**Background**

We supply motion units to machine builders, who fit them into assembly, dispensing and inspection machines. They need a compact motor-driven linear positioning stage that carries a tool or workpiece along one straight line. They add their own motor, coupling, sensors and load plate.

**Goals**

- Stroke 200 mm, speed 500 mm/s.
- Payload 25 kg, moved level or lifted upright.
- Repeatability ±0.02 mm, with a position approached from either side.
- Home and limit sensors can be set anywhere along the stage.
- Routine lubrication is possible without removing the load.
- The stage survives being driven slowly into either end at the motor's peak torque.

**Constraints**

- Volume: 1,500 a year.
- Envelope without motor: 450 mm long, 90 mm wide, 80 mm high. Mass: 4 kg at most.
- Motor: the builder's 60 mm servo, 200 W, 0.64 N m rated, 1.9 N m peak, 3,000 rpm. It has a 50 mm spigot and four M5 screws on a 70 mm circle. No gearbox is fitted.
- Coupling: clamping type, 30 mm in diameter, tightened after the motor is in place.
- Mounting: on a flat machine bed, with M5 screws put in from above. The load plate bolts on top.
- Sensors: the builder's slotted optical type, fixed with M3 screws.
- Environment: dry factory air, 10 to 40 °C. Dust and dropped screws fall from above and must not land on the running parts. There is no coolant.
- The maker has CNC mills, lathes, saws and an assembly room. Its suppliers cover castings, forgings, extrusions, sheet metal, plastic and rubber moulding, grinding, heat treatment, coating and catalogue machine elements.

## Design

## What the load and the motor settle

Lifting 25 kg takes 25 × 9.81 = 245 N. A stalled motor at peak torque pushes with 2π × 1.9 N m / 0.010 m = 1,194 N at a lead of 10 mm. With the payload's weight on top, an end stop sees about 1,450 N.

**1. A ball screw, driven directly.** A toothed belt on a 20-tooth, 3 mm pitch pulley moves 60 mm a turn. Lifting would take 245 N × 9.55 mm = 2.3 N m, and the motor gives 0.64 without a gearbox. A screw needs no gearbox.

**2. Lead 10 mm.** At 3,000 rpm this gives exactly 500 mm/s, and lifting takes 245 × 10 / (2π × 0.9) = 0.43 N m. A 5 mm lead reaches only 250 mm/s. A 16 mm lead needs 0.69 N m, which is more than the motor's rating.

**3. A 16 mm screw.** Its root is 13 mm and its free span about 306 mm. Taken as simply supported, its speed limit, a fifth below whirling, is 9.7 × 13 × 10⁷ / 306² = 13,500 rpm.

## Fitting the stroke into the length

**4. One wide rail and one long block.** The rail is 24 mm wide and the block 60.4 mm long. A second block would carry overhung loads better, but would add at least 60 mm and make the stage 463 mm long, over the limit.

The length adds up as follows: flange 12, housing 74, buffer 7, carriage 65, nut flange 10, travel 213, buffer 7, end block 12, end plate 3. The total is 403 mm. The travel leaves 6.5 mm beyond the stroke at each end.

**5. A fixed cover, with the carriage reaching out at the sides.** Bellows that fold to a sixth of their travel would add about 70 mm. Instead, the carriage runs under a rigid cover and lifts two wings through 10.5 mm side slots. The load face is 3 mm above the cover's crown. The slots stay open, which dry air allows.

**6. Screw axis 42 mm above the bed.** The nut's flange is 48 mm round with flats 40 mm apart, set above and below. A full circle would reach 0.5 mm into the rail; the flats leave 3.5 mm.

## Keeping lost motion out

**7. Graded balls in the nut.** Approach from both sides allows a 0.04 mm band. A stock nut with 0.05 mm of play fails, so the nut is ordered with 0.02 mm at most.

**8. Fixed at the motor end, floating at the far end.** A matched pair of 7001 angular contact bearings locates the screw. Two collars and an M12 × 1 lock nut close the gap ground between their inner rings, which sets the preload. The seat is 15.4 mm deep and the pair at least 15.5 mm wide, so a hardened steel retainer always clamps the outer rings. Its four M3 screws at 1 N m give about 1.3 kN each, 5.2 kN together, against 1.2 kN of stall thrust.

The far 6000 bearing slides in its bore. Between 20 and 40 °C, aluminium outgrows steel by 306 × 11 × 10⁻⁶ × 20 = 0.07 mm.

**9. One line for rail and screw.** The rail lies against one flank of a 3 mm deep groove. Housing and end block stand on dowels whose holes are reamed in the same set-up as the groove. The carriage's bore is 0.5 mm wider than the nut, so the nut finds the screw's line before it is tightened.

## Running into the ends

**10. Two rubber buffers at each end, level with the screw.** The motor's thrust then puts no pitch on the guide. A pair has an estimated stiffness of 480 N/mm, so 1,450 N squashes it 3.0 mm. Metal meets at 3.4 mm at the motor end and at 4.25 mm at the far end, where the heads of the nut's screws reach the end block.

The far stop tips the end block with 1,450 N × 29 mm = 42 N m. Its two M5 screws, at an assumed 6 kN each and a 5.6 mm lever, hold 67 N m.

## What carries each load

| Item | Needed | Available |
|---|---|---|
| Motor torque, lifting | 0.43 N m | 0.64 N m |
| Screw and nut, lifting | 245 N | 10.8 kN rating |
| Fixed bearings, lifting | 245 N | 5.4 kN rating |
| Guide pitch, upright, load centre 50 mm above the wings | 245 N × 78 mm = 19 N m | 57 N m static |

## Making 1,500 a year

- **Base, cover and carriage:** 6063-T6 extrusions, sawn and milled. The volume pays for dies, which leave seats, ends, notches and holes to machine. The base weighs about 1.15 kg (1,100 mm² × 387 mm × 2.7 g/cm³). In steel it would weigh 3.3 kg and break the mass limit.
- **Housing, end block and motor flange:** 6061-T6, milled. Their bores need close size and position.
- **End plate:** 3 mm 5052-H32, laser-cut and countersunk.
- **Retainer:** 3 mm C45, laser-cut, then quenched and tempered so that it bends elastically over its gap.
- **Collars and lock nut:** C45, turned.
- **Buffers:** NBR, moulded with a slight taper.
- **Side strips:** extruded PVC, filling a groove in each outer wall.
- **Bought:** rail and block, screw and nut, bearings, circlip, grease nipple, dowels, screws and slot nuts.

The stage has no wiring. A T-slot in each side takes M3 nuts for the sensors, and each wing has two M3 holes for the flag. The motor's cables run from the motor itself.

## Assembly order

1. Press the housing's dowels into the base. Screw down the rail against its datum flank and run on the block.
2. Screw the carriage to the block. This comes before the nut, whose body later blocks the key.
3. Fit bearings, retainer and buffers to the housing; lower it onto its dowels and screw it from below.
4. Pass the screw in from the far end with its nut, nipple and first collar. Add the second collar and lock nut, and secure the nut through the housing's window.
5. Support the screw's tail on its true line and tighten the nut's screws through the open far end.
6. Add the end block with its buffers, then bearing and circlip. Dowel and screw the block from below.
7. Fit motor flange, strips, slot nuts, end plate and cover.

The user lifts off the cover to reach the bed screws and the coupling, so both are tightened before the load plate goes on. Later, the nut is greased through a side slot. At the far stop, a 1.2 mm needle through the end plate reaches the block's oil port.

## Check against the brief

- **Stroke:** met, 200 mm within 213 mm.
- **Speed:** met, 500 mm/s.
- **Payload 25 kg:** met for thrust, level and upright. The guide is the weak spot. The upright case in the table uses a third of its static moment, and its life is estimated at only about 150 km. For 5,000 km, lasting pitch should stay below about 6 N m. This stays open until the buyer gives the load's centre and the distance to be run; above 6 N m it needs a larger guide. Braking level from full speed in 4.4 mm brings 25 × 28 × 0.078 = 55 N m, too near the static 57: load height and braking must be settled before release.
- **Repeatability:** to be tested; nut play takes up to half the band.
- **Sensors:** met, the T-slots run the base's full 387 mm.
- **Lubrication under load:** met for load plates up to about 110 mm wide. The grease nozzle slopes up at 22.5°, so a wider plate must not overhang the carriage's far end. The buyer's plate size is still to be asked.
- **Peak torque into an end:** to be tested; calculated squash is 3.0 of 3.4 mm. A full-speed hit is beyond the buffers: the payload brings 3.1 J and a pair absorbs about ½ × 480 × 3.4² = 2.8 J. Guide and bearings need inspection after one. Limit sensors leave 6 mm to prevent it; level, the servo needs 5.4 mm, 1 mm of it for delay. Coming down upright, it needs about 4.4 × 1,194 / (1,194 − 245) + 1 = 6.5 mm, so speed near the lower end must be kept to about 450 mm/s.
- **Envelope:** met, 403 × 80 × 71.5 mm.
- **Mass:** met by estimate, 3.5 kg; to be weighed.
- **Motor, coupling and bed:** met: 50 mm pilot, M5 on a 70 mm circle, 35 mm bore round the coupling, six bed holes open from above. The screw back-drives, so upright use needs a motor with a brake, which the buyer must confirm.
- **Temperature:** met by the floating bearing: 0.07 mm of slide, with 0.7 mm between screw and end plate.
- **Falling dirt:** met from above, with a 62 mm cover over the 61 mm channel; the side slots are open. If a drop test shows screws bouncing in, they need brush strips, as the carriage leaves no room for a lip.
- **Volume:** suits the chosen processes by judgement; not costed. Die prices and machining hours are needed.

Two further trade-offs remain. The motor flange stands 1.5 mm above the load face, so a load plate reaching more than 77 mm past the carriage towards the motor needs spacers. Changing the guide block means drawing out the screw.

design.py (build123d, millimetres) builds the pieces and their assembly, and ends with product, the parts list, where each made piece names the folder of its shop programs. Its other words: bodies: what moves as one, the first standing still; joins: how the copies of a body hold; joints: a tree, each at 0 in the pose drawn; stops: copies that meet at the end of a range; couples: gears, screws, belts and cables; order: each copy with the way it comes from, and how far; show: about six seconds of the product at work; carries: the load of its use; yearly: how many are made in a year; spec: the ratings, loads, sizes and flows of such a product; tools: tool points with their payload; unit: two parts of one bought reducer or screw.

FILE: design.py
"""Semi-enclosed ball screw stage, 75 wide, 200 stroke, lead 10, with the flange for a 60 mm servo.

x runs across, y along the stroke from the motor face, z up from the underside of the base.
"""
import math

from build123d import *


# Metric screws
PITCH = {3: 0.5, 4: 0.7, 5: 0.8, 6: 1}
CLEAR = {3: 3.4, 4: 4.5, 5: 5.5}
CAP_HEAD = {3: 5.5, 4: 7, 5: 8.5}  # ISO 4762
CAP_KEY = {3: 2.5, 4: 3, 5: 4}
BUTTON_HEAD = {3: (5.7, 1.65, 2), 4: (7.6, 2.2, 2.5), 5: (9.5, 2.75, 3)}  # ISO 7380: across, high, key
COUNTERBORE = {3: 6.5, 4: 8, 5: 9.5}
edge_break = 0.4
lead_in = 0.5
end_play = 0.3  # base and cover stop short of both end plates, which seat on housing and end block alone

axis_z = 42  # the screw above the underside

# Base
base_w, base_h, base_len, base_r = 75, 48.5, 388, 4
channel_w = 61
foot_w, foot_h = 69, 4.8  # the step that toe clamps bear beside
ledge_w, ledge_h = 72.6, 5.8
relief_w, relief_h, relief_slope = 26.5, 2, 3  # under the middle of base and end plates
floor_z, floor_w, gutter_z = 13, 56, 12.3  # milled lands for housing and end block
rail_z, rail_play = 10, 0.15  # milled groove with the 3 high shoulders of an MGW12 rail; its -x flank is the datum
tslot_z, tslot_mouth, tslot_lip, tslot_h, tslot_depth = 13, 4, 1.5, 5.75, 4.5  # keeps ISO 4032 M3 nuts from turning: 5.5 over flats, 6.01 over corners
strip_z, strip_h, strip_t, strip_play, strip_end_play = 30.5, 14.6, 2, 0.2, 0.5
strip_lip, strip_groove_depth, strip_undercut, strip_edge_t = 1, 2.3, 1.8, 1  # the strip's thin edges run behind the lips of a T-groove
rim_h, rim_groove_h, rim_groove_depth, rib_h = 4, 2.5, 1.2, 1.5  # inside the top of each wall
hollow_depth, hollow_z = 2, 19  # the walls are thinner below the rib
bolt_x, end_bolt_x, bolt_sink = 22.5, 17.5, 7  # M5 rows through the floor
pin_x, pin_relief_d = 25.5, 4.5  # dowels set housing and end block to the rail; their holes are reamed in one set-up with its groove
mount_first, mount_pitch, mount_count = 108, 120, 3  # holes that bolt the stage down

# Motor flange: face of a 60 mm servo
flange_t, flange_w, flange_upper_w = 12, 74, 65
flange_bottom, flange_top, flange_r = 2, 71.5, 4.5
flange_knee, flange_neck = 47, 52.3
flange_foot_w, flange_heel, heel_waist = 66.5, 7, (1.5, 3)
pilot_d, pilot_depth, flange_bore = 50, 7, 38
motor_pcd, motor_thread = 70, 5
flange_sink = 4.7
upper_screw_x, upper_screw_z = 25, 58.5
lower_screw_r, lower_screw_angle = 28.8, 34  # the counterbores break into the pilot; the heads clear the motor's spigot
dowel_d, dowel_len, dowel_x, dowel_z, dowel_in = 4, 10, 25, 28, 6  # ISO 2338
dowel_press, dowel_slip, dowel_hole_depth = 3.98, 4.02, 5  # reamed in the piece that keeps the dowel, and in the one that lifts off

# Housing and end block
housing_w, housing_len, deck_z, saddle_r = 60, 74, 62, 0.8
coupling_bore, coupling_depth, mouth_chamfer = 35, 56, 1.5
window_w, window_len, window_r, window_depth = 24, 50, 5, 10
web_bore = 22  # shoulder of the fixed bearings
housing_bolts_y, housing_pins_y = (18, 60), (9, 69)
cover_screw_x, cover_screw_y = 25, 66
end_block_t = 12
oil_hole_d = 4  # through end plate and end block: at the far stop a 1.2 needle reaches the guide block's port with cover and load in place
end_plate_t, end_plate_corner_r = 3, 3
end_plate_knee, end_plate_brow, end_plate_top, end_plate_slope = 49.5, 65.5, 67.5, 1.5
end_screw_x, end_screws_z = 10, (19, 56)
countersunk_head, countersink_d = 6.72, 6.8  # ISO 10642 M3

# Cover
cover_w, cover_t, cover_r = 62, 2, 2
crown_w, crown_foot_w, crown_z, crown_t = 35, 41.5, 67, 1.5
vault_w, vault_foot_w = 33.5, 41  # under the crown
lip_t, lip_z = 1.8, 59
front_notch, rear_notch = 80, 12.5

# Carriage
carriage_len, carriage_y = 65, 160
carriage_w, wing_t, wing_top, wing_r = 80, 8, 70, 3
body_w, body_bottom = 50, 20
shoulder_bottom, shoulder_top, arch_r = 49.5, 57.5, 22.5
lip_groove_w, lip_groove_depth = 3.5, 1.3
load_pitch, load_thread, load_depth = 24, 5, 10
flag_pitch, flag_z, flag_depth = 9.5, 54, 6
block_grip, block_play = 5, 0.15  # metal under the heads of the block's screws; room between the 4 high shoulders of its seat
nut_bore, nut_bore_depth = 28.5, 49  # the nut finds the screw's line in it before its flange is tightened
carriage_bore = 26

# Guide: wide miniature rail 12 with a long block (MGW12H)
rail_w, rail_h, rail_len, rail_pitch, rail_holes, rail_sink = 24, 8.5, 300, 40, 8, 4.5
track_z, track_r = 6, 1.2
block_w, block_len, block_steel, block_h, block_gap = 40, 60.4, 45.6, 14, 3.4
block_pitch, block_thread_depth, guide_play = 28, 3.6, 0.15
return_x, return_d = 16.5, 3.5
oil_port_z, oil_port_d = 11, 1.5
rail_thread = 4

# Ball screw 16 x 10, two starts, right hand, grade C7, with ends for size 12 supports
screw_d, lead, starts, thread_len = 16, 10, 2, 297
groove_r, groove_depth = 1.9, 1.5
nut_play = 0.02  # along the screw, at most: the nut is loaded with graded balls
journal_d, journal_len, lock_thread_len, lock_pitch = 12, 36, 12.5, 1
stub_d, stub_len = 10, 15  # h7, for a clamping coupling
tail_d, tail_len, tail_key = 10, 11, 5  # a key in the tail holds the screw against the lock nut's torque
nut_d, nut_len, nut_flange_d, nut_flange_t, nut_flats, nut_pcd = 28, 57, 48, 10, 40, 38
grease_angle, grease_tap, grease_way = 202.5, 7, 2.5  # the nut's port looks out through the -x side slot, which passes a 6 pointed nozzle
nipple_thread, nipple_len, nipple_af, nipple_h, nipple_funnel = 6, 5.5, 7, 3, 6  # DIN 3405 A
stroke, payload_kg = 200, 25
motor_rpm, motor_torque = 3000, 640  # the buyer's 200 W servo, N mm

# Bearings and what clamps them
fixed_od, bearing_w = 28, 8  # matched 7001 pair, back to back: the lock nut closes the gap ground between its inner rings, which sets the preload
float_od = 26  # 6000
collar_od, collar_len, collar_bore, collar_chamfer = 16, 4.7, 12.05, 0.3
retainer_w, retainer_t, retainer_r, retainer_pitch, retainer_notch_d = 34, 3, 4.5, 25, 15
retainer_bore = 19  # clears the inner ring, and leaves a web beside each notch
retainer_gap = 0.6  # the outer rings stand proud by this, more than ISO 492 lets a matched pair be under its width; the retainer clamps them face on face, so the balls feel none of its force
lock_nut_af, lock_nut_t, lock_nut_face, lock_nut_cone, lock_nut_mouth = 22, 8, 20, 30, 0.2
set_screw_d, set_screw_len, set_tip_d, set_tip_len = 4, 5, 1.9, 0.9
circlip_t, circlip_groove_d, circlip_groove_w = 1, 9.6, 1.1  # DIN 471

# Buffers and slot nuts
buffer_d, buffer_tip_d, buffer_len, buffer_r = 13, 12, 7, 0.8
buffer_floor, buffer_recess = 1.5, 6  # under and round the screw's button head
front_buffer_x, rear_buffer_x = 20.5, 19.5
slot_nuts, slot_nut_pitch, slot_nut_af, slot_nut_t = 6, 6.5, 5.5, 2.4

# Places that follow from the sizes
base_end = flange_t + base_len
housing_end = flange_t + housing_len
end_block_y = base_end - end_block_t
rail_y = (housing_end + end_block_y) / 2
rail_ys = [rail_y + (k - (rail_holes - 1) / 2) * rail_pitch for k in range(rail_holes)]
block_top = rail_z + block_h
block_sink = axis_z + arch_r - block_top - block_grip
bearing_end = housing_end + retainer_gap
bearing_y = bearing_end - 2 * bearing_w
seat_depth = housing_end - bearing_y
shoulder_y = bearing_end + collar_len
tail_y = shoulder_y + thread_len
lock_nut_y = bearing_y - collar_len - lock_nut_t
nut_y = carriage_y + carriage_len / 2
front_stop = housing_end + buffer_len - (carriage_y - carriage_len / 2)
rear_stop = end_block_y - buffer_len - (nut_y + nut_flange_t)
overtravel = (rear_stop - front_stop - stroke) / 2


def pairs(*points):
    """Each point and its mirror image in x."""
    return [(side * x, other) for x, other in points for side in (-1, 1)]


def corners(pcd):
    """Four holes at 45 degrees on a circle round the screw, as (x, z)."""
    half = pcd / 2 * math.sqrt(0.5)
    return pairs((half, axis_z - half), (half, axis_z + half))


# Hole patterns: (x, z) on end faces, (x, y) on level faces, each in its piece's coordinates
motor_holes = corners(motor_pcd)
nut_holes = corners(nut_pcd)
flange_holes = pairs((upper_screw_x, upper_screw_z), (lower_screw_r * math.sin(math.radians(lower_screw_angle)), axis_z - lower_screw_r * math.cos(math.radians(lower_screw_angle))))
dowel_holes = pairs((dowel_x, dowel_z))
retainer_holes = pairs((retainer_pitch / 2, axis_z - retainer_pitch / 2), (retainer_pitch / 2, axis_z + retainer_pitch / 2))
front_buffer_holes = pairs((front_buffer_x, axis_z))
rear_buffer_holes = pairs((rear_buffer_x, axis_z))
oil_holes = [(0, rail_z + oil_port_z)]
end_plate_holes = pairs(*[(end_screw_x, z) for z in end_screws_z])
housing_bolts = pairs(*[(bolt_x, y) for y in housing_bolts_y])
housing_pins = list(zip((-pin_x, pin_x), housing_pins_y))
end_bolts = pairs((end_bolt_x, end_block_t / 2))
end_pins = pairs((pin_x, end_block_t / 2))
base_bolts = housing_bolts + [(x, base_len - y) for x, y in end_bolts]
base_pins = housing_pins + [(x, base_len - y) for x, y in end_pins]
mount_holes = pairs(*[(bolt_x, mount_first + k * mount_pitch) for k in range(mount_count)])
rail_taps = [(0, y - flange_t) for y in rail_ys]
cover_holes = pairs((cover_screw_x, cover_screw_y), (cover_screw_x, base_len - end_block_t / 2))
load_holes = pairs(*[((carriage_w - wing_t) / 2, k * load_pitch) for k in (-1, 0, 1)])
return_holes = pairs((return_x, track_z))
block_holes = pairs((block_pitch / 2, -block_pitch / 2), (block_pitch / 2, block_pitch / 2))

# Depths of full thread in blind holes
flange_tap, bolt_tap, cover_tap, nut_tap, small_tap = 10, 11.5, 9, 11.5, 7.5

LOW = (Align.CENTER, Align.CENTER, Align.MIN)
HIGH = (Align.CENTER, Align.CENTER, Align.MAX)
ALONG = (0, 1, 0)
ON_AXIS = [(0, axis_z)]
GREASE_PORT = Rotation(0, 0, grease_angle) * Location((nut_flange_d / 2, 0, nut_flange_t / 2), (0, 90, 0))  # on the nut's flange


def front(y, points):
    """Places on a face that looks toward the motor."""
    return [Location((x, y, z), (90, 0, 0)) for x, z in points]


def rear(y, points):
    """Places on a face that looks away from the motor."""
    return [Location((x, y, z), (-90, 0, 0)) for x, z in points]


def top(z, points):
    return [Location((x, y, z)) for x, y in points]


def under(z, points):
    return [Location((x, y, z), (180, 0, 0)) for x, y in points]


def drill_depth(size, depth):
    """How deep the core hole runs under a blind thread."""
    return depth + 2.5 * PITCH[size]


def tapped(size, depth):
    """A blind thread with its chamfer and core hole, at the current locations."""
    CounterSinkHole(size / 2, size / 2 + edge_break, depth, counter_sink_angle=90)
    Hole((size - PITCH[size]) / 2, drill_depth(size, depth))


def bored(d, depth, mouth=lead_in):
    """A bore with a lead-in chamfer, at the current locations."""
    Cylinder(d / 2, depth, align=HIGH, mode=Mode.SUBTRACT)
    Cone(d / 2, d / 2 + mouth, mouth, align=HIGH, mode=Mode.SUBTRACT)


def symmetric(half):
    """A section from the corners (x, z, radius) of its right half, listed from the bottom up."""
    points = half + [(-x, z, r) for x, z, r in reversed(half)]
    with BuildSketch() as section:
        Polygon(*[(x, z) for x, z, _ in points], align=None)
        for radius in sorted({r for _, _, r in points if r}):
            fillet([section.vertices().sort_by_distance((x, z, 0))[0] for x, z, r in points if r == radius], radius)
    return section.sketch


def guide_seat(width, play, seat, mouth):
    """The groove for the rail or its block, from the level of its seat to that of its mouth: the datum flank at -x, a lead-in on both."""
    datum, free, flank = -width / 2, width / 2 + play, mouth - math.copysign(edge_break, mouth - seat)
    with BuildSketch() as section:
        Polygon((datum, seat), (free, seat), (free, flank), (free + edge_break, mouth), (datum - edge_break, mouth), (datum, flank), align=None)
    return section.sketch


def base_section():
    side, inner = base_w / 2, channel_w / 2
    lip, back = side - tslot_lip, side - tslot_depth
    mouth, seat = strip_h / 2, strip_h / 2 + strip_undercut
    keeper, bed = side - strip_lip, side - strip_groove_depth
    groove_top = base_h - rim_h
    rib_top = groove_top - rim_groove_h
    return symmetric([
        (relief_w / 2 - relief_slope, relief_h, 2), (relief_w / 2, 0, 2), (foot_w / 2, 0, 0.4), (foot_w / 2, foot_h, 0.4),
        (ledge_w / 2, foot_h, 0.4), (ledge_w / 2, ledge_h, 0.4), (side, ledge_h, 0.4),
        (side, tslot_z - tslot_mouth / 2, 0.4), (lip, tslot_z - tslot_mouth / 2, 0.4), (lip, tslot_z - tslot_h / 2, 0.2), (back, tslot_z - tslot_h / 2, 0.4),
        (back, tslot_z + tslot_h / 2, 0.4), (lip, tslot_z + tslot_h / 2, 0.2), (lip, tslot_z + tslot_mouth / 2, 0.4), (side, tslot_z + tslot_mouth / 2, 0.4),
        (side, strip_z - mouth, 0.4), (keeper, strip_z - mouth, 0.4), (keeper, strip_z - seat, 0.4), (bed, strip_z - seat, 0.4),
        (bed, strip_z + seat, 0.4), (keeper, strip_z + seat, 0.4), (keeper, strip_z + mouth, 0.4), (side, strip_z + mouth, 0.4),
        (side, base_h, base_r), (inner, base_h, 0.8),
        (inner, groove_top, 0.4), (inner + rim_groove_depth, groove_top, 0.4), (inner + rim_groove_depth, rib_top, 0.4), (inner, rib_top, 0.4),
        (inner, rib_top - rib_h, 0.4), (inner + hollow_depth, rib_top - rib_h - hollow_depth, 2), (inner + hollow_depth, hollow_z + hollow_depth, 2), (inner, hollow_z, 2),
        (inner, gutter_z, 0.4), (floor_w / 2, gutter_z, 0.4), (floor_w / 2, floor_z, 0),
    ])


def make_base():
    with BuildPart() as base:
        extrude(Plane.XZ.offset(-end_play) * base_section(), base_len - 2 * end_play, dir=ALONG)
        extrude(Plane.XZ * guide_seat(rail_w, rail_play, rail_z, floor_z), base_len, dir=ALONG, mode=Mode.SUBTRACT)
        with Locations(top(rail_z, rail_taps)):
            CounterSinkHole(rail_thread / 2, rail_thread / 2 + edge_break, rail_z, counter_sink_angle=90)
        with Locations(top(floor_z, mount_holes) + under(0, base_bolts)):
            CounterBoreHole(CLEAR[5] / 2, COUNTERBORE[5] / 2, bolt_sink, floor_z)
        with Locations(top(floor_z, base_pins)):
            bored(dowel_press, floor_z, edge_break)
        with Locations(under(0, base_pins)):  # a dowel passes freely from below, up to its seat
            Hole(pin_relief_d / 2, floor_z - dowel_in)
    return base.part


def strip_section():
    """The strip's back lies on x = 0; its face fills the groove's mouth, and its edges reach behind both lips."""
    face = strip_h - 2 * strip_play
    with BuildSketch() as section:
        Rectangle(strip_t, face, align=(Align.MIN, Align.CENTER))
        Rectangle(strip_edge_t, face + 2 * strip_undercut, align=(Align.MIN, Align.CENTER))
        fillet(section.vertices(), 0.4)
    return section.sketch


def make_side_strip():
    with BuildPart() as strip:
        extrude(Plane.XZ * strip_section(), base_len - 2 * strip_end_play, dir=ALONG)
    return strip.part


def plate_foot():
    """The lower edge that the motor flange and the end plate share."""
    return [
        (relief_w / 2 - relief_slope, flange_bottom + relief_h, 5), (relief_w / 2, flange_bottom, 2), (flange_foot_w / 2, flange_bottom, 1),
        (flange_foot_w / 2 + heel_waist[0], flange_bottom + heel_waist[1], 5), (flange_w / 2, flange_heel, 1),
    ]


def flange_section():
    return symmetric(plate_foot() + [(flange_w / 2, flange_knee, 4), (flange_upper_w / 2, flange_neck, 5), (flange_upper_w / 2, flange_top, flange_r)])


def make_motor_flange():
    with BuildPart() as flange:
        extrude(Plane.XZ * flange_section(), flange_t, dir=ALONG)
        faces = flange.edges().group_by(Axis.Y)
        chamfer(faces[0] + faces[-1], edge_break)
        with Locations(front(0, ON_AXIS)):
            bored(pilot_d, pilot_depth, edge_break)
            Hole(flange_bore / 2)
        with Locations(front(0, motor_holes)):
            CounterSinkHole(motor_thread / 2, motor_thread / 2 + lead_in, counter_sink_angle=90)
        with Locations(front(0, flange_holes)):
            CounterBoreHole(CLEAR[4] / 2, COUNTERBORE[4] / 2, flange_sink)
        with Locations(rear(flange_t, dowel_holes)):
            bored(dowel_slip, dowel_hole_depth, edge_break)
    return flange.part


def saddle(length):
    """Housing and end block stand on the floor's lands, each on two dowels."""
    with BuildPart() as block:
        with BuildSketch(Plane.XY.offset(floor_z)):
            RectangleRounded(housing_w, length, saddle_r, align=(Align.CENTER, Align.MIN))
        extrude(amount=deck_z - floor_z)
        levels = block.edges().group_by(Axis.Z)
        chamfer(levels[0] + levels[-1], edge_break)
    return block.part


def make_housing():
    with BuildPart() as housing:
        add(saddle(housing_len))
        with Locations(front(0, ON_AXIS)):
            bored(coupling_bore, coupling_depth, mouth_chamfer)
            Hole(web_bore / 2)
        with Locations(rear(housing_len, ON_AXIS)):  # H7 for the 7001 pair
            bored(fixed_od, seat_depth)
        with BuildSketch(Plane.XY.offset(deck_z)):  # window to the coupling's screws
            with Locations((0, coupling_depth - window_len / 2)):
                RectangleRounded(window_w, window_len, window_r)
        extrude(amount=-window_depth, mode=Mode.SUBTRACT)
        with Locations(front(0, flange_holes)):
            tapped(4, flange_tap)
        with Locations(front(0, dowel_holes)):
            bored(dowel_press, dowel_in, edge_break)
        with Locations(rear(housing_len, retainer_holes + front_buffer_holes)):
            tapped(3, small_tap)
        with Locations(top(deck_z, pairs((cover_screw_x, cover_screw_y)))):
            tapped(4, cover_tap)
        with Locations(under(floor_z, housing_bolts)):
            tapped(5, bolt_tap)
        with Locations(under(floor_z, housing_pins)):
            bored(dowel_slip, dowel_hole_depth, edge_break)
    return housing.part


def make_end_block():
    with BuildPart() as block:
        add(saddle(end_block_t))
        with Locations(front(0, ON_AXIS) + rear(end_block_t, ON_AXIS)):  # H7 right through: the 6000 floats in it
            bored(float_od, end_block_t)
        with Locations(front(0, rear_buffer_holes) + rear(end_block_t, end_plate_holes)):
            tapped(3, small_tap)
        with Locations(rear(end_block_t, oil_holes)):
            CounterSinkHole(oil_hole_d / 2, oil_hole_d / 2 + edge_break, counter_sink_angle=90)
        with Locations(top(deck_z, pairs((cover_screw_x, end_block_t / 2)))):
            tapped(4, cover_tap)
        with Locations(under(floor_z, end_bolts)):
            tapped(5, bolt_tap)
        with Locations(under(floor_z, end_pins)):
            bored(dowel_slip, dowel_hole_depth, edge_break)
    return block.part


def end_plate_section():
    return symmetric(plate_foot() + [
        (flange_w / 2, end_plate_knee, base_r), (cover_w / 2, end_plate_knee, 1), (cover_w / 2, end_plate_brow, end_plate_corner_r),
        (crown_w / 2 + end_plate_slope, end_plate_brow, 1), (crown_w / 2, end_plate_top, 1),
    ])


def make_end_plate():
    with BuildPart() as plate:
        extrude(Plane.XZ * end_plate_section(), end_plate_t, dir=ALONG)
        with Locations(rear(end_plate_t, end_plate_holes)):
            CounterSinkHole(CLEAR[3] / 2, countersink_d / 2, counter_sink_angle=90)
        with Locations(rear(end_plate_t, oil_holes)):
            Hole(oil_hole_d / 2)
    return plate.part


def cover_section():
    side = cover_w / 2
    return symmetric([
        (vault_w / 2, crown_z - crown_t, 1), (vault_foot_w / 2, deck_z, 1), (side - lip_t, deck_z, 0.5), (side - lip_t, lip_z, 0.5),
        (side, lip_z, 0.5), (side, deck_z + cover_t, cover_r), (crown_foot_w / 2, deck_z + cover_t, 0.5), (crown_w / 2, crown_z, 2),
    ])


def make_cover():
    with BuildPart() as cover:
        extrude(Plane.XZ.offset(-end_play) * cover_section(), base_len - 2 * end_play, dir=ALONG)
        for start, length in ((0, front_notch), (base_len - rear_notch, rear_notch)):  # the lips stop short of housing and end block
            with Locations((0, start + length / 2, deck_z)):
                Box(base_w, length, deck_z - lip_z, align=HIGH, mode=Mode.SUBTRACT)
        with Locations(top(deck_z + cover_t, cover_holes)):
            Hole(CLEAR[4] / 2)
    return cover.part


def carriage_section():
    side, wing = carriage_w / 2, carriage_w / 2 - wing_t
    with BuildSketch() as section:
        add(symmetric([
            (body_w / 2, body_bottom, 1), (body_w / 2, shoulder_bottom, 2), (side, shoulder_bottom, wing_r), (side, wing_top, 0), (wing, wing_top, 0),
            (wing, shoulder_top - lip_groove_depth, 1), (wing - lip_groove_w + lip_groove_depth, shoulder_top - lip_groove_depth, 1), (wing - lip_groove_w, shoulder_top, 1),
        ]))
        with BuildSketch(mode=Mode.PRIVATE) as arch:
            with Locations((0, axis_z)):
                Circle(arch_r)
            with Locations((0, axis_z)):
                Rectangle(carriage_w, arch_r, align=(Align.CENTER, Align.MIN), mode=Mode.INTERSECT)
        add(arch.sketch)
    return section.sketch


def flag_holes(side):
    return [Location((side * carriage_w / 2, y, flag_z), (0, side * 90, 0)) for y in (-flag_pitch / 2, flag_pitch / 2)]


def make_carriage():
    with BuildPart() as carriage:
        extrude(Plane.XZ * carriage_section(), carriage_len / 2, both=True)
        ends = carriage.edges().group_by(Axis.Y)
        chamfer(ends[0] + ends[-1] + carriage.edges().group_by(Axis.Z)[-1].filter_by(Axis.Y), edge_break)
        extrude(Plane.XZ * guide_seat(block_w, block_play, block_top, body_bottom), carriage_len / 2, both=True, mode=Mode.SUBTRACT)
        with Locations(front(-carriage_len / 2, ON_AXIS)):
            bored(carriage_bore, carriage_len, edge_break)
        with Locations(rear(carriage_len / 2, ON_AXIS)):
            bored(nut_bore, nut_bore_depth, edge_break)
        with Locations(top(axis_z + arch_r, block_holes)):
            CounterBoreHole(CLEAR[3] / 2, COUNTERBORE[3] / 2, block_sink)
        with Locations(rear(carriage_len / 2, nut_holes)):
            tapped(5, nut_tap)
        with Locations(top(wing_top, load_holes)):
            tapped(load_thread, load_depth)
        with Locations(flag_holes(-1) + flag_holes(1)):
            tapped(3, flag_depth)
    return carriage.part


def retainer_section():
    with BuildSketch() as section:
        with Locations((0, axis_z)):
            RectangleRounded(retainer_w, retainer_w, retainer_r)
        with Locations(front_buffer_holes):  # the buffers stand in these notches, on the housing itself
            Circle(retainer_notch_d / 2, mode=Mode.SUBTRACT)
        fillet(section.vertices().filter_by_position(Axis.Y, axis_z - retainer_notch_d / 2, axis_z + retainer_notch_d / 2), 1)
    return section.sketch


def make_bearing_retainer():
    with BuildPart() as retainer:
        extrude(Plane.XZ * retainer_section(), retainer_t, dir=ALONG)
        with Locations(front(0, ON_AXIS)):  # it bears on the outer ring alone
            Hole(retainer_bore / 2)
        with Locations(rear(retainer_t, retainer_holes)):  # the heads centre it, and lie flush
            CounterSinkHole(CLEAR[3] / 2, countersink_d / 2, counter_sink_angle=90)
    return retainer.part


def make_collar():
    with BuildPart() as collar:
        Cylinder(collar_od / 2, collar_len, align=LOW)
        Hole(collar_bore / 2)
        chamfer(collar.edges().filter_by(GeomType.CIRCLE), collar_chamfer)
    return collar.part


def make_lock_nut():
    corner = lock_nut_af / math.sqrt(3)
    drop = (corner - lock_nut_face / 2) * math.tan(math.radians(lock_nut_cone))
    with BuildPart() as nut:
        with BuildSketch():
            RegularPolygon(lock_nut_af / 2, 6, major_radius=False)
        extrude(amount=lock_nut_t)
        with BuildSketch(Plane.XZ):
            Polygon((0, 0), (lock_nut_face / 2, 0), (corner, drop), (corner + 1, lock_nut_t / 2), (corner, lock_nut_t - drop), (lock_nut_face / 2, lock_nut_t), (0, lock_nut_t), align=None)
        revolve(axis=Axis.Z, mode=Mode.INTERSECT)
        with Locations(top(lock_nut_t, [(0, 0)]) + under(0, [(0, 0)])):  # M12 x 1
            bored(journal_d, lock_nut_t, lock_nut_mouth)
        with Locations(front(-lock_nut_af / 2, [(0, lock_nut_t / 2)])):  # M4 for the set screw
            Hole(set_screw_d / 2, lock_nut_af / 2)
    return nut.part


def make_buffer():
    with BuildPart() as buffer:
        Cone(buffer_d / 2, buffer_tip_d / 2, buffer_len, align=LOW)
        fillet(buffer.edges().sort_by(Axis.Z)[-1], buffer_r)
        with Locations((0, 0, buffer_len)):
            CounterBoreHole(CLEAR[3] / 2, buffer_recess / 2, buffer_len - buffer_floor)
    return buffer.part


# Bought units


def rail_section(play=0):
    with BuildSketch() as section:
        Rectangle(rail_w + 2 * play, rail_h + play, align=(Align.CENTER, Align.MIN))
        chamfer(section.vertices(), edge_break)
        with Locations(pairs((rail_w / 2 + play, track_z))):  # ball tracks
            Circle(track_r - play, mode=Mode.SUBTRACT)
    return section.sketch


def make_guide_rail():
    with BuildPart() as rail:
        extrude(Plane.XZ * rail_section(), rail_len / 2, both=True)
        with Locations((0, 0, rail_h)):
            with GridLocations(1, rail_pitch, 1, rail_holes):
                CounterBoreHole(CLEAR[rail_thread] / 2, COUNTERBORE[rail_thread] / 2, rail_sink)
    return rail.part


def make_guide_block():
    with BuildPart() as block:
        with Locations((0, 0, block_gap)):
            Box(block_w, block_steel, block_h - block_gap, align=LOW)
        chamfer(block.edges().filter_by(Axis.Y), edge_break)
        extrude(Plane.XZ * rail_section(guide_play), block_len, both=True, mode=Mode.SUBTRACT)
        with Locations(top(block_h, block_holes)):
            Hole(1.5, block_thread_depth)  # M3
        with Locations(front(0, return_holes)):
            Hole(return_d / 2)
    return block.part


def make_block_ball_return():
    """Both end caps with their seals, and the two tubes that lead the balls back through the block."""
    with BuildPart() as caps:
        with Locations([(0, side * (block_len + block_steel) / 4, block_gap) for side in (-1, 1)]):
            Box(block_w - 1, (block_len - block_steel) / 2, block_h - block_gap - 0.5, align=LOW)
        fillet(caps.edges().filter_by(Axis.Y), 1)
        extrude(Plane.XZ * rail_section(guide_play), block_len, both=True, mode=Mode.SUBTRACT)
        with Locations(front(0, return_holes)):
            Cylinder(return_d / 2, block_steel)
        seal_screws, oil_port = pairs((rail_w / 2 + 3.5, rail_h)), [(0, oil_port_z)]
        with Locations(front(-block_len / 2, seal_screws) + rear(block_len / 2, seal_screws)):
            Hole(2, 1)
        with Locations(front(-block_len / 2, oil_port) + rear(block_len / 2, oil_port)):
            Hole(oil_port_d / 2, 3)
    return caps.part


def make_ball_screw():
    """Along z, the shoulder of the driven end at z = 0."""
    root = screw_d / 2 - groove_depth
    with BuildPart() as turn:
        with BuildLine() as path:
            Helix(lead, lead, root + groove_r)
        with BuildSketch(Plane.XZ):
            with Locations((root + groove_r, 0)):
                Circle(groove_r)
        sweep(path=path.line, is_frenet=True)
    with BuildPart() as screw:
        Cylinder(screw_d / 2, thread_len, align=LOW, rotation=(0, 0, 90))
        with Locations([(0, 0, k * lead / starts - lead - 1) for k in range(thread_len * starts // lead + 2 * starts)]):
            add(turn.part, mode=Mode.SUBTRACT)
        with BuildSketch(Plane.XZ):
            j, s, t, run_out = journal_d / 2, stub_d / 2, tail_d / 2, lock_thread_len - journal_len
            end, clip, g = -journal_len - stub_len, thread_len + bearing_w, circlip_groove_d / 2
            Polygon(
                (0, end), (s - lead_in, end), (s, end + lead_in), (s, -journal_len), (j - lead_in, -journal_len), (j, lead_in - journal_len),
                (j, run_out), (j - 0.7, run_out), (j - 0.7, run_out + 1.5), (j - lead_in, run_out + 1.5), (j, run_out + 1.5 + lead_in), (j, 0), (0, 0), align=None)
            Polygon(
                (0, thread_len), (t, thread_len), (t, clip), (g, clip), (g, clip + circlip_groove_w), (t, clip + circlip_groove_w),
                (t, thread_len + tail_len - lead_in), (t - lead_in, thread_len + tail_len), (0, thread_len + tail_len), align=None)
        revolve(axis=Axis.Z)
        socket(tail_key, thread_len + tail_len, tail_key)
    return screw.part


def make_ball_nut():
    """Along z, the flange's seat at z = 0 and the body below it."""
    with BuildPart() as nut:
        with BuildSketch():
            Circle(nut_flange_d / 2)
            Rectangle(nut_flange_d, nut_flats, mode=Mode.INTERSECT)
            with PolarLocations(nut_pcd / 2, 4, 45):
                Circle(CLEAR[5] / 2, mode=Mode.SUBTRACT)
            with PolarLocations(nut_pcd / 2, 2):
                Circle(CLEAR[5] / 2, mode=Mode.SUBTRACT)
        extrude(amount=nut_flange_t)
        Cylinder(nut_d / 2 - 0.01, nut_len - nut_flange_t, align=HIGH)  # g6
        chamfer(nut.edges().filter_by(GeomType.CIRCLE).sort_by(Axis.Z)[0], 0.8)
        Hole(screw_d / 2 + 0.2)
        with Locations(top(nut_flange_t, [(0, 0)]) + under(nut_flange_t - nut_len, [(0, 0)])):  # the wipers lie a little below the ends
            Hole(screw_d / 2 + 3, 1)
        with Locations(GREASE_PORT):  # M6, and the way on to the balls
            CounterBoreHole(grease_way / 2, nipple_thread / 2, grease_tap, nut_flange_d / 2)
    return nut.part


def make_grease_nipple():
    """Funnel type: the gun's pointed nozzle is pressed on its ball, and no coupler has to grip it."""
    with BuildPart() as nipple:
        with BuildSketch():
            RegularPolygon(nipple_af / 2, 6, major_radius=False, rotation=30)
        extrude(amount=nipple_h)
        shank(nipple_thread, nipple_len)
        with Locations((0, 0, nipple_h)):
            CounterSinkHole(grease_way / 2, nipple_funnel / 2, counter_sink_angle=90)
        Sphere(grease_way / 2 + 0.25)
    return nipple.part


def inner_ring(bore):
    with BuildPart() as ring:
        Cylinder(bore / 2 + 2.5, bearing_w, align=LOW)
        Hole(bore / 2)
        chamfer(ring.edges().filter_by(GeomType.CIRCLE).group_by(SortBy.RADIUS)[0], 0.3)
    return ring.part


def outer_ring(bore, outside):
    """The outer ring with the balls and both seals."""
    with BuildPart() as ring:
        Cylinder(outside / 2, bearing_w, align=LOW)
        chamfer(ring.edges().filter_by(GeomType.CIRCLE), 0.3)
        Hole(bore / 2 + 2.6)
        with Locations((0, 0, 0), (0, 0, bearing_w)):
            Cylinder(outside / 2 - 2.3, 0.8, mode=Mode.SUBTRACT)
    return ring.part


def make_fixed_bearing_inner():
    return inner_ring(journal_d)


def make_fixed_bearing_outer():
    return outer_ring(journal_d, fixed_od)


def make_floating_bearing_inner():
    return inner_ring(tail_d)


def make_floating_bearing_outer():
    return outer_ring(tail_d, float_od)


def make_circlip():
    inner, back, lug, lug_w, gap, eye = circlip_groove_d / 2, 1.8, 3.3, 3, 2.4, 1.5
    across = (gap + lug_w) / 2
    with BuildPart() as ring:
        with BuildSketch():
            with Locations((0, 0.2 * back)):
                Circle(inner + 0.8 * back)
            with Locations(pairs((across, -0.6 * inner))):
                Rectangle(lug_w, inner + lug, align=(Align.CENTER, Align.MAX))
            Circle(inner + lug, mode=Mode.INTERSECT)
            Circle(inner, mode=Mode.SUBTRACT)
            Rectangle(gap, inner + 2 * lug, align=(Align.CENTER, Align.MAX), mode=Mode.SUBTRACT)
            with Locations(pairs((across, -math.sqrt((inner + lug - eye) ** 2 - across**2)))):
                Circle(eye / 2, mode=Mode.SUBTRACT)
        extrude(amount=circlip_t)
    return ring.part


# Standard fasteners


def shank(size, length):
    Cylinder(size / 2, length - 0.12 * size, align=HIGH)
    with Locations((0, 0, -length)):
        Cone(0.38 * size, size / 2, 0.12 * size, align=LOW)


def socket(key, z, depth):
    with BuildSketch(Plane.XY.offset(z)) as hexagon:
        RegularPolygon(key / 2, 6, major_radius=False)
    extrude(hexagon.sketch, -depth, mode=Mode.SUBTRACT)


def cap_screw(size, length):
    with BuildPart() as screw:
        Cylinder(CAP_HEAD[size] / 2, size, align=LOW)
        chamfer(screw.edges().sort_by(Axis.Z)[-1], 0.1 * size)
        shank(size, length)
        socket(CAP_KEY[size], size, 0.55 * size)
    return screw.part


def button_screw(size, length):
    head_d, head_h, key = BUTTON_HEAD[size]
    flat, rim = 0.62 * key, 0.15 * head_h
    with BuildPart() as screw:
        with BuildSketch(Plane.XZ):
            with BuildLine():
                Polyline((flat, head_h), (0, head_h), (0, 0), (head_d / 2, 0), (head_d / 2, rim))
                RadiusArc((flat, head_h), (head_d / 2, rim), 1.05 * size)
            make_face()
        revolve(axis=Axis.Z)
        shank(size, length)
        socket(key, head_h, 0.68 * head_h)
    return screw.part


def countersunk_screw(length):
    """M3."""
    with BuildPart() as screw:
        Cone(1.5, countersunk_head / 2, countersunk_head / 2 - 1.5, align=HIGH)
        shank(3, length)
        socket(2, 0, 1.3)
    return screw.part


def make_rail_screw():
    return cap_screw(rail_thread, 10)


def make_flange_screw():
    return cap_screw(4, 16)


def make_retainer_screw():
    return countersunk_screw(10)


def make_block_screw():
    return cap_screw(3, 8)


def make_buffer_screw():
    return button_screw(3, 8)


def make_nut_screw():
    return button_screw(5, 20)


def make_base_screw():
    return cap_screw(5, 16)


def make_cover_screw():
    return button_screw(4, 10)


def make_end_plate_screw():
    return countersunk_screw(8)


def make_set_screw():
    with BuildPart() as screw:
        with Locations((0, 0, set_tip_len)):
            Cylinder(set_screw_d / 2, set_screw_len - set_tip_len, align=LOW)
        chamfer(screw.edges().filter_by(GeomType.CIRCLE), edge_break)
        Cylinder(set_tip_d / 2, set_tip_len, align=LOW)  # the brass tip
        socket(2, set_screw_len, 1.5)
    return screw.part


def make_dowel():
    with BuildPart() as dowel:
        Cylinder(dowel_d / 2, dowel_len, align=LOW)
        chamfer(dowel.edges().filter_by(GeomType.CIRCLE), edge_break)
    return dowel.part


def make_slot_nut():
    with BuildPart() as nut:
        Cylinder(slot_nut_af / math.sqrt(3) + 0.01, slot_nut_t, align=LOW)
        chamfer(nut.edges().filter_by(GeomType.CIRCLE), 0.35)
        with BuildSketch():
            RegularPolygon(slot_nut_af / 2, 6, major_radius=False)
            Circle(1.5, mode=Mode.SUBTRACT)
        extrude(amount=slot_nut_t, mode=Mode.INTERSECT)
    return nut.part


def on_axis(y):
    """A round piece on the screw's axis, its z along the stroke."""
    return rear(y, ON_AXIS)[0]

if __name__ == "__main__":
    strip, collar, buffer = make_side_strip(), make_collar(), make_buffer()
    fixed_inner, fixed_outer = make_fixed_bearing_inner(), make_fixed_bearing_outer()
    rail_screw, flange_screw, retainer_screw, block_screw = make_rail_screw(), make_flange_screw(), make_retainer_screw(), make_block_screw()
    buffer_screw, nut_screw, base_screw, cover_screw = make_buffer_screw(), make_nut_screw(), make_base_screw(), make_cover_screw()
    end_plate_screw, dowel, slot_nut = make_end_plate_screw(), make_dowel(), make_slot_nut()
    on_base, on_carriage = Location((0, flange_t, 0)), Location((0, carriage_y, 0))
    strip_x = base_w / 2 - strip_groove_depth
    head_sink = (countersink_d - countersunk_head) / 2
    buffer_places = rear(housing_end, front_buffer_holes) + front(end_block_y, rear_buffer_holes)
    dowel_places = front(flange_t + dowel_in, dowel_holes) + [on_base * place for place in top(floor_z - dowel_in, base_pins)]
    slot_places = [Location((base_w / 2 - tslot_lip, base_end - end_play - (k + 0.5) * slot_nut_pitch, tslot_z - (tslot_h - slot_nut_af) / 2), (0, -90, 90)) for k in range(slot_nuts)]

    assembly = Compound(children=[
        on_base * make_base(),  # Base-1
        Location((strip_x, flange_t + strip_end_play, strip_z)) * strip,  # Side strip-1
        Location((-strip_x, flange_t + strip_end_play, strip_z), (0, 180, 0)) * strip,  # Side strip-2
        Location((0, 0, 0)) * make_motor_flange(),  # Motor flange-1
        on_base * make_housing(),  # Housing-1
        Location((0, bearing_end, 0)) * make_bearing_retainer(),  # Bearing retainer-1
        Location((0, end_block_y, 0)) * make_end_block(),  # End block-1
        Location((0, base_end, 0)) * make_end_plate(),  # End plate-1
        on_base * make_cover(),  # Cover-1
        *[place * buffer for place in buffer_places],  # Buffer
        Location((0, rail_y, rail_z)) * make_guide_rail(),  # Guide rail-1
        Location((0, carriage_y, rail_z)) * make_guide_block(),  # Guide block-1
        Location((0, carriage_y, rail_z)) * make_block_ball_return(),  # Block ball return-1
        on_carriage * make_carriage(),  # Carriage-1
        on_axis(nut_y) * make_ball_nut(),  # Ball nut-1
        on_axis(nut_y) * GREASE_PORT * make_grease_nipple(),  # Grease nipple-1
        on_axis(shoulder_y) * make_ball_screw(),  # Ball screw-1
        *[on_axis(bearing_y + k * bearing_w) * fixed_inner for k in (0, 1)],  # Fixed bearing inner
        *[on_axis(bearing_y + k * bearing_w) * fixed_outer for k in (0, 1)],  # Fixed bearing outer
        *[on_axis(y) * collar for y in (bearing_end, bearing_y - collar_len)],  # Collar
        on_axis(lock_nut_y) * make_lock_nut(),  # Lock nut-1
        Location((0, lock_nut_y + lock_nut_t / 2, axis_z + journal_d / 2)) * make_set_screw(),  # Set screw-1
        on_axis(tail_y) * make_floating_bearing_inner(),  # Floating bearing inner-1
        on_axis(tail_y) * make_floating_bearing_outer(),  # Floating bearing outer-1
        on_axis(tail_y + bearing_w) * make_circlip(),  # Circlip-1
        *[place * dowel for place in dowel_places],  # Dowel
        *[on_base * place * rail_screw for place in top(rail_z + rail_h - rail_sink, rail_taps)],  # Rail screw
        *[on_carriage * place * block_screw for place in top(block_top + block_grip, block_holes)],  # Block screw
        *[place * nut_screw for place in rear(nut_y + nut_flange_t, nut_holes)],  # Nut screw
        *[on_base * place * base_screw for place in under(bolt_sink, base_bolts)],  # Base screw
        *[place * retainer_screw for place in rear(bearing_end + retainer_t - head_sink, retainer_holes)],  # Retainer screw
        *[place * Location((0, 0, buffer_floor)) * buffer_screw for place in buffer_places],  # Buffer screw
        *[place * flange_screw for place in front(flange_sink, flange_holes)],  # Flange screw
        *[place * end_plate_screw for place in rear(base_end + end_plate_t - head_sink, end_plate_holes)],  # End plate screw
        *[on_base * place * cover_screw for place in top(deck_z + cover_t, cover_holes)],  # Cover screw
        *[place * slot_nut for place in slot_places],  # Slot nut
    ])


def copies(name, count, first=1):
    return [f"{name}-{k}" for k in range(first, first + count)]


def thread(male, d, pitch, start, end):
    return {"male": male, "d": d, "pitch": pitch, "from": start, "to": end}


UP, DOWN, MOTOR_END, FAR_END = [0, 0, 1], [0, 0, -1], [0, -1, 0], [0, 1, 0]
ANODISED = "#d5d9de anodised aluminium"
GUIDE = f"profile rail and carriage, wide miniature 12, long block (MGW12H), {rail_len} long, 5.1 kN"
BALL_SCREW = f"ball screw and nut {screw_d} x {lead}, C7, thread {thread_len} long, 10.8 kN, graded balls, axial play {nut_play} at most"
FIXED_BEARING = "angular contact ball bearing 7001AC 2RS DB P5, 12 x 28 x 8, 5.4 kN, sold as a matched pair with light preload"
lift_newtons = payload_kg * 9.81
top_speed = motor_rpm / 60 * lead
home = front_stop + overtravel
port_mouth, port_floor = GREASE_PORT.position, (GREASE_PORT * Location((0, 0, -grease_tap))).position

# The stage is sold bare and has no electrics: the buyer's 60 mm servo (200 W, 0.64 N m, 3000 rpm, with its encoder) bolts to the
# flange and is coupled to the stub through the housing's window; home and limit sensors screw to the slot nuts, their flag to a wing.
# The screw back-drives, so upright use needs a motor with a brake.
# The limit sensors stand 0.5 outside the stroke, and the buffers 6.5: level, with 2 ms of delay, the servo's peak torque stops the payload
# from full speed in 5.4 mm. The buffers give 3.4 before any metal meets; a stall at peak torque, with the payload's weight on top, takes 3.
# The one guide block limits the load's overhang, level or upright, with its acceleration: 19 N m in pitch or yaw and 34 in roll in
# service, 57 in an emergency stop, and 6 of lasting pitch for 5000 km.
product = {
    "name": f"Semi-enclosed ball screw linear stage, {base_w} wide, stroke {stroke}, {top_speed:.0f} mm/s",
    "yearly": 1500,
    "pieces": {
        "Base": {"folder": "base", "material": "aluminium 6063-T6", "finish": ANODISED},
        "Side strip": {"folder": "side_strip", "material": "PVC", "finish": "#8fd6c0 plastic"},
        "Motor flange": {"folder": "motor_flange", "material": "aluminium 6061-T6", "finish": ANODISED},
        "Housing": {"folder": "housing", "material": "aluminium 6061-T6", "finish": ANODISED},
        "End block": {"folder": "end_block", "material": "aluminium 6061-T6", "finish": ANODISED},
        "End plate": {"folder": "end_plate", "material": "aluminium 5052-H32", "finish": ANODISED},
        "Cover": {"folder": "cover", "material": "aluminium 6063-T6", "finish": ANODISED},
        "Carriage": {"folder": "carriage", "material": "aluminium 6063-T6", "finish": ANODISED},
        "Bearing retainer": {"folder": "bearing_retainer", "material": "steel C45", "finish": "blackened steel"},  # quenched and tempered, so that it springs under its screws
        "Collar": {"folder": "collar", "material": "steel C45", "finish": "blackened steel"},
        "Lock nut": {"folder": "lock_nut", "material": "steel C45", "finish": "blackened steel"},
        "Buffer": {"folder": "buffer", "material": "rubber NBR", "finish": "black rubber"},  # a 90 Shore A compound, 480 N/mm a pair
        "Guide rail": {"bought": GUIDE, "material": "bearing steel", "finish": "ground steel", "grams": 447},
        "Guide block": {"bought": GUIDE, "material": "bearing steel", "finish": "ground steel", "grams": 97,
                        "threads": [thread(False, 3, PITCH[3], [x, y, block_h], [x, y, block_h - block_thread_depth]) for x, y in block_holes]},
        "Block ball return": {"bought": GUIDE, "material": "acetal (POM)", "finish": "black plastic", "grams": 6},  # the block's two end caps and their tubes as one piece
        "Ball screw": {"bought": BALL_SCREW, "material": "bearing steel", "finish": "bright steel", "grams": 425,
                       "threads": [thread(True, journal_d, lock_pitch, [0, 0, -journal_len], [0, 0, lock_thread_len - journal_len])]},
        "Ball nut": {"bought": BALL_SCREW, "material": "bearing steel", "finish": "grey steel", "grams": 241,
                     "threads": [thread(False, nipple_thread, PITCH[nipple_thread], list(port_mouth), list(port_floor))]},
        "Grease nipple": {"bought": "funnel grease nipple M6, DIN 3405 A, straight", "material": "zinc steel", "finish": "zinc steel", "grams": 1.7,
                          "threads": [thread(True, nipple_thread, PITCH[nipple_thread], [0, 0, -nipple_len], [0, 0, 0])]},
        "Fixed bearing inner": {"bought": FIXED_BEARING, "material": "bearing steel", "finish": "ground steel", "grams": 7},
        "Fixed bearing outer": {"bought": FIXED_BEARING, "material": "bearing steel", "finish": "ground steel", "grams": 15},
        "Floating bearing inner": {"bought": "BEARING 6000"},
        "Floating bearing outer": {"bought": "BEARING 6000", "finish": "black steel"},  # bright ring and black rubber seals as one piece
        "Circlip": {"bought": "shaft circlip DIN 471 10 x 1, groove 9.6 x 1.1", "material": "spring steel", "finish": "blackened spring steel", "grams": 0.4},
        "Set screw": {"bought": "set screw with brass tip M4 x 5, socket 2", "material": "steel, 45H", "finish": "black steel", "grams": 0.3,  # screw and tip as one piece
                      "threads": [thread(True, set_screw_d, PITCH[4], [0, 0, set_tip_len], [0, 0, set_screw_len])]},
        "Dowel": {"bought": "ISO2338 4x10"},
        "Rail screw": {"bought": "ISO4762 M4x10", "finish": "black steel"},
        "Block screw": {"bought": "ISO4762 M3x8", "finish": "black steel"},
        "Nut screw": {"bought": "ISO7380 M5x20", "finish": "black steel"},
        "Base screw": {"bought": "ISO4762 M5x16"},
        "Retainer screw": {"bought": "ISO10642 M3x10", "finish": "black steel"},
        "Buffer screw": {"bought": "ISO7380 M3x8"},
        "Flange screw": {"bought": "ISO4762 M4x16", "finish": "stainless steel"},
        "End plate screw": {"bought": "ISO10642 M3x8", "finish": "stainless steel"},
        "Cover screw": {"bought": "ISO7380 M4x10", "finish": "stainless steel"},
        "Slot nut": {"bought": "ISO4032 M3"},
    },
    "bodies": {
        "frame": ["Base-1"],
        "carriage": ["Carriage-1", "Guide block-1", "Block ball return-1", *copies("Block screw", 4), "Ball nut-1", "Grease nipple-1", *copies("Nut screw", 4)],
        "screw": ["Ball screw-1", *copies("Fixed bearing inner", 2), *copies("Collar", 2), "Lock nut-1", "Set screw-1", "Floating bearing inner-1", "Circlip-1"],
    },
    "joins": [  # block, nut, retainer and buffer screws also take medium threadlocker; it alone keeps the last, which bear on rubber
        *[[dowel, "Housing-1", "press"] for dowel in copies("Dowel", 2)],
        *[[dowel, "Base-1", "press"] for dowel in copies("Dowel", 4, 3)],
        ["Circlip-1", "Ball screw-1", "snap"],
        *[[nut, "Base-1", "rests"] for nut in copies("Slot nut", slot_nuts)],  # they lie loose in the T-slot until a sensor is fitted
    ],
    "joints": [
        {"name": "Travel", "type": "slide", "on": "frame", "moves": "carriage", "at": [0, carriage_y, block_top], "axis": [0, 1, 0], "range": [front_stop, rear_stop]},
        {"name": "screw", "type": "hinge", "on": "frame", "moves": "screw", "at": [0, bearing_y + bearing_w, axis_z], "axis": [0, 1, 0]},
    ],
    "couples": [{"follows": "screw", "drive": "travel", "ratio": -360 / lead, "between": ["Ball screw-1", "Ball nut-1"], "unit": True}],
    "stops": [
        {"joint": "travel", "at": front_stop, "between": ["Carriage-1", "Buffer-1"]},
        {"joint": "travel", "at": rear_stop, "between": ["Ball nut-1", "Buffer-3"]},
    ],
    "tools": [{"on": "Carriage-1", "at": [0, carriage_y, wing_top], "payload_kg": payload_kg}],
    "carries": [{"on": ["Carriage-1"], "newtons": lift_newtons}],
    "order": [
        {"put": ["Base-1"]},
        {"put": copies("Dowel", 2, 3), "from": UP, "travel": 50},
        {"put": ["Guide rail-1"], "from": UP, "travel": 50},
        {"put": copies("Rail screw", rail_holes), "from": UP, "travel": 50},  # tightened with the rail pressed against its datum flank
        {"put": ["Guide block-1", "Block ball return-1"], "from": FAR_END, "travel": 280},
        {"put": ["Carriage-1"], "from": UP, "travel": 40},
        {"put": copies("Block screw", 4), "from": UP, "travel": 55},  # tightened with the seat's datum flank pressed against the block
        {"group": "fixed end", "steps": [
            {"put": ["Housing-1"]},
            {"put": copies("Dowel", 2), "from": MOTOR_END, "travel": 15},
            {"put": ["Fixed bearing outer-1", "Fixed bearing inner-1"], "from": FAR_END, "travel": 25},
            {"put": ["Fixed bearing outer-2", "Fixed bearing inner-2"], "from": FAR_END, "travel": 20},
            {"put": ["Bearing retainer-1"], "from": FAR_END, "travel": 15},
            {"put": copies("Retainer screw", 4), "from": FAR_END, "travel": 25},
            {"put": copies("Buffer", 2), "from": FAR_END, "travel": 15},
            {"put": copies("Buffer screw", 2), "from": FAR_END, "travel": 20},
        ]},
        {"put": ["@fixed end"], "from": UP, "travel": 50},
        {"put": copies("Base screw", 4), "from": DOWN, "travel": 25},
        {"group": "spindle", "steps": [
            {"put": ["Ball screw-1", "Ball nut-1"]},
            {"put": ["Grease nipple-1"], "from": list((on_axis(nut_y) * GREASE_PORT).z_axis.direction), "travel": 15},
            {"put": ["Collar-1"], "from": MOTOR_END, "travel": 60},
        ]},
        {"put": ["@spindle"], "from": FAR_END, "travel": 370},
        {"put": ["Collar-2"], "from": MOTOR_END, "travel": 70},
        {"put": ["Lock nut-1"], "from": MOTOR_END, "travel": 65},  # with a deep socket through the coupling's bore
        {"put": ["Set screw-1"], "from": UP, "travel": 25},
        # The preloaded pair and a V-rest under the tail, set against the groove's datum flank, now hold the screw on its line, and the nut centres on it.
        {"put": copies("Nut screw", 4), "from": FAR_END, "travel": 230},  # tightened at once, by a straight 250 bit through the open far end
        {"group": "floating end", "steps": [
            {"put": ["End block-1"]},
            {"put": copies("Buffer", 2, 3), "from": MOTOR_END, "travel": 15},
            {"put": copies("Buffer screw", 2, 3), "from": MOTOR_END, "travel": 20},
        ]},
        {"put": ["@floating end"], "from": FAR_END, "travel": 30},
        {"put": ["Floating bearing outer-1", "Floating bearing inner-1"], "from": FAR_END, "travel": 20},
        {"put": ["Circlip-1"], "from": FAR_END, "travel": 15},
        {"put": copies("Dowel", 2, 5), "from": DOWN, "travel": 25},  # pressed to depth by a shouldered punch
        {"put": copies("Base screw", 2, 5), "from": DOWN, "travel": 25},
        {"put": ["Motor flange-1"], "from": MOTOR_END, "travel": 20},
        {"put": copies("Flange screw", 4), "from": MOTOR_END, "travel": 25},
        {"put": copies("Side strip", 2), "from": FAR_END, "travel": base_len + 10},
        *[{"put": [nut], "from": FAR_END, "travel": 50} for nut in reversed(copies("Slot nut", slot_nuts))],
        {"put": ["End plate-1"], "from": FAR_END, "travel": 15},
        {"put": copies("End plate screw", 4), "from": FAR_END, "travel": 15},
        {"put": ["Cover-1"], "from": UP, "travel": 25},
        {"put": copies("Cover screw", 4), "from": UP, "travel": 20},
    ],
    "show": [
        {"move": {"travel": home + stroke}, "seconds": 1.8},
        {"move": {"travel": home + stroke / 2}, "seconds": 1.2},
        {"move": {"travel": home}, "seconds": 1.4},
        {"move": {"travel": home + stroke / 2}, "seconds": 1},
        {"move": {"travel": 0}, "seconds": 0.8},
    ],
    "spec": {
        "size": [base_end + end_plate_t, carriage_w, flange_top],
        "grams": 3500,
        "mates": [["Motor flange-1", f"PCD {motor_pcd}"]],
        "work": [{"drive": "screw", "by": "motor", "out": "travel", "travel": stroke, "newtons": lift_newtons, "rated": motor_torque}],
        "loads": [{"on": "Carriage-1", "newtons": lift_newtons, "way": MOTOR_END}],
    },
}
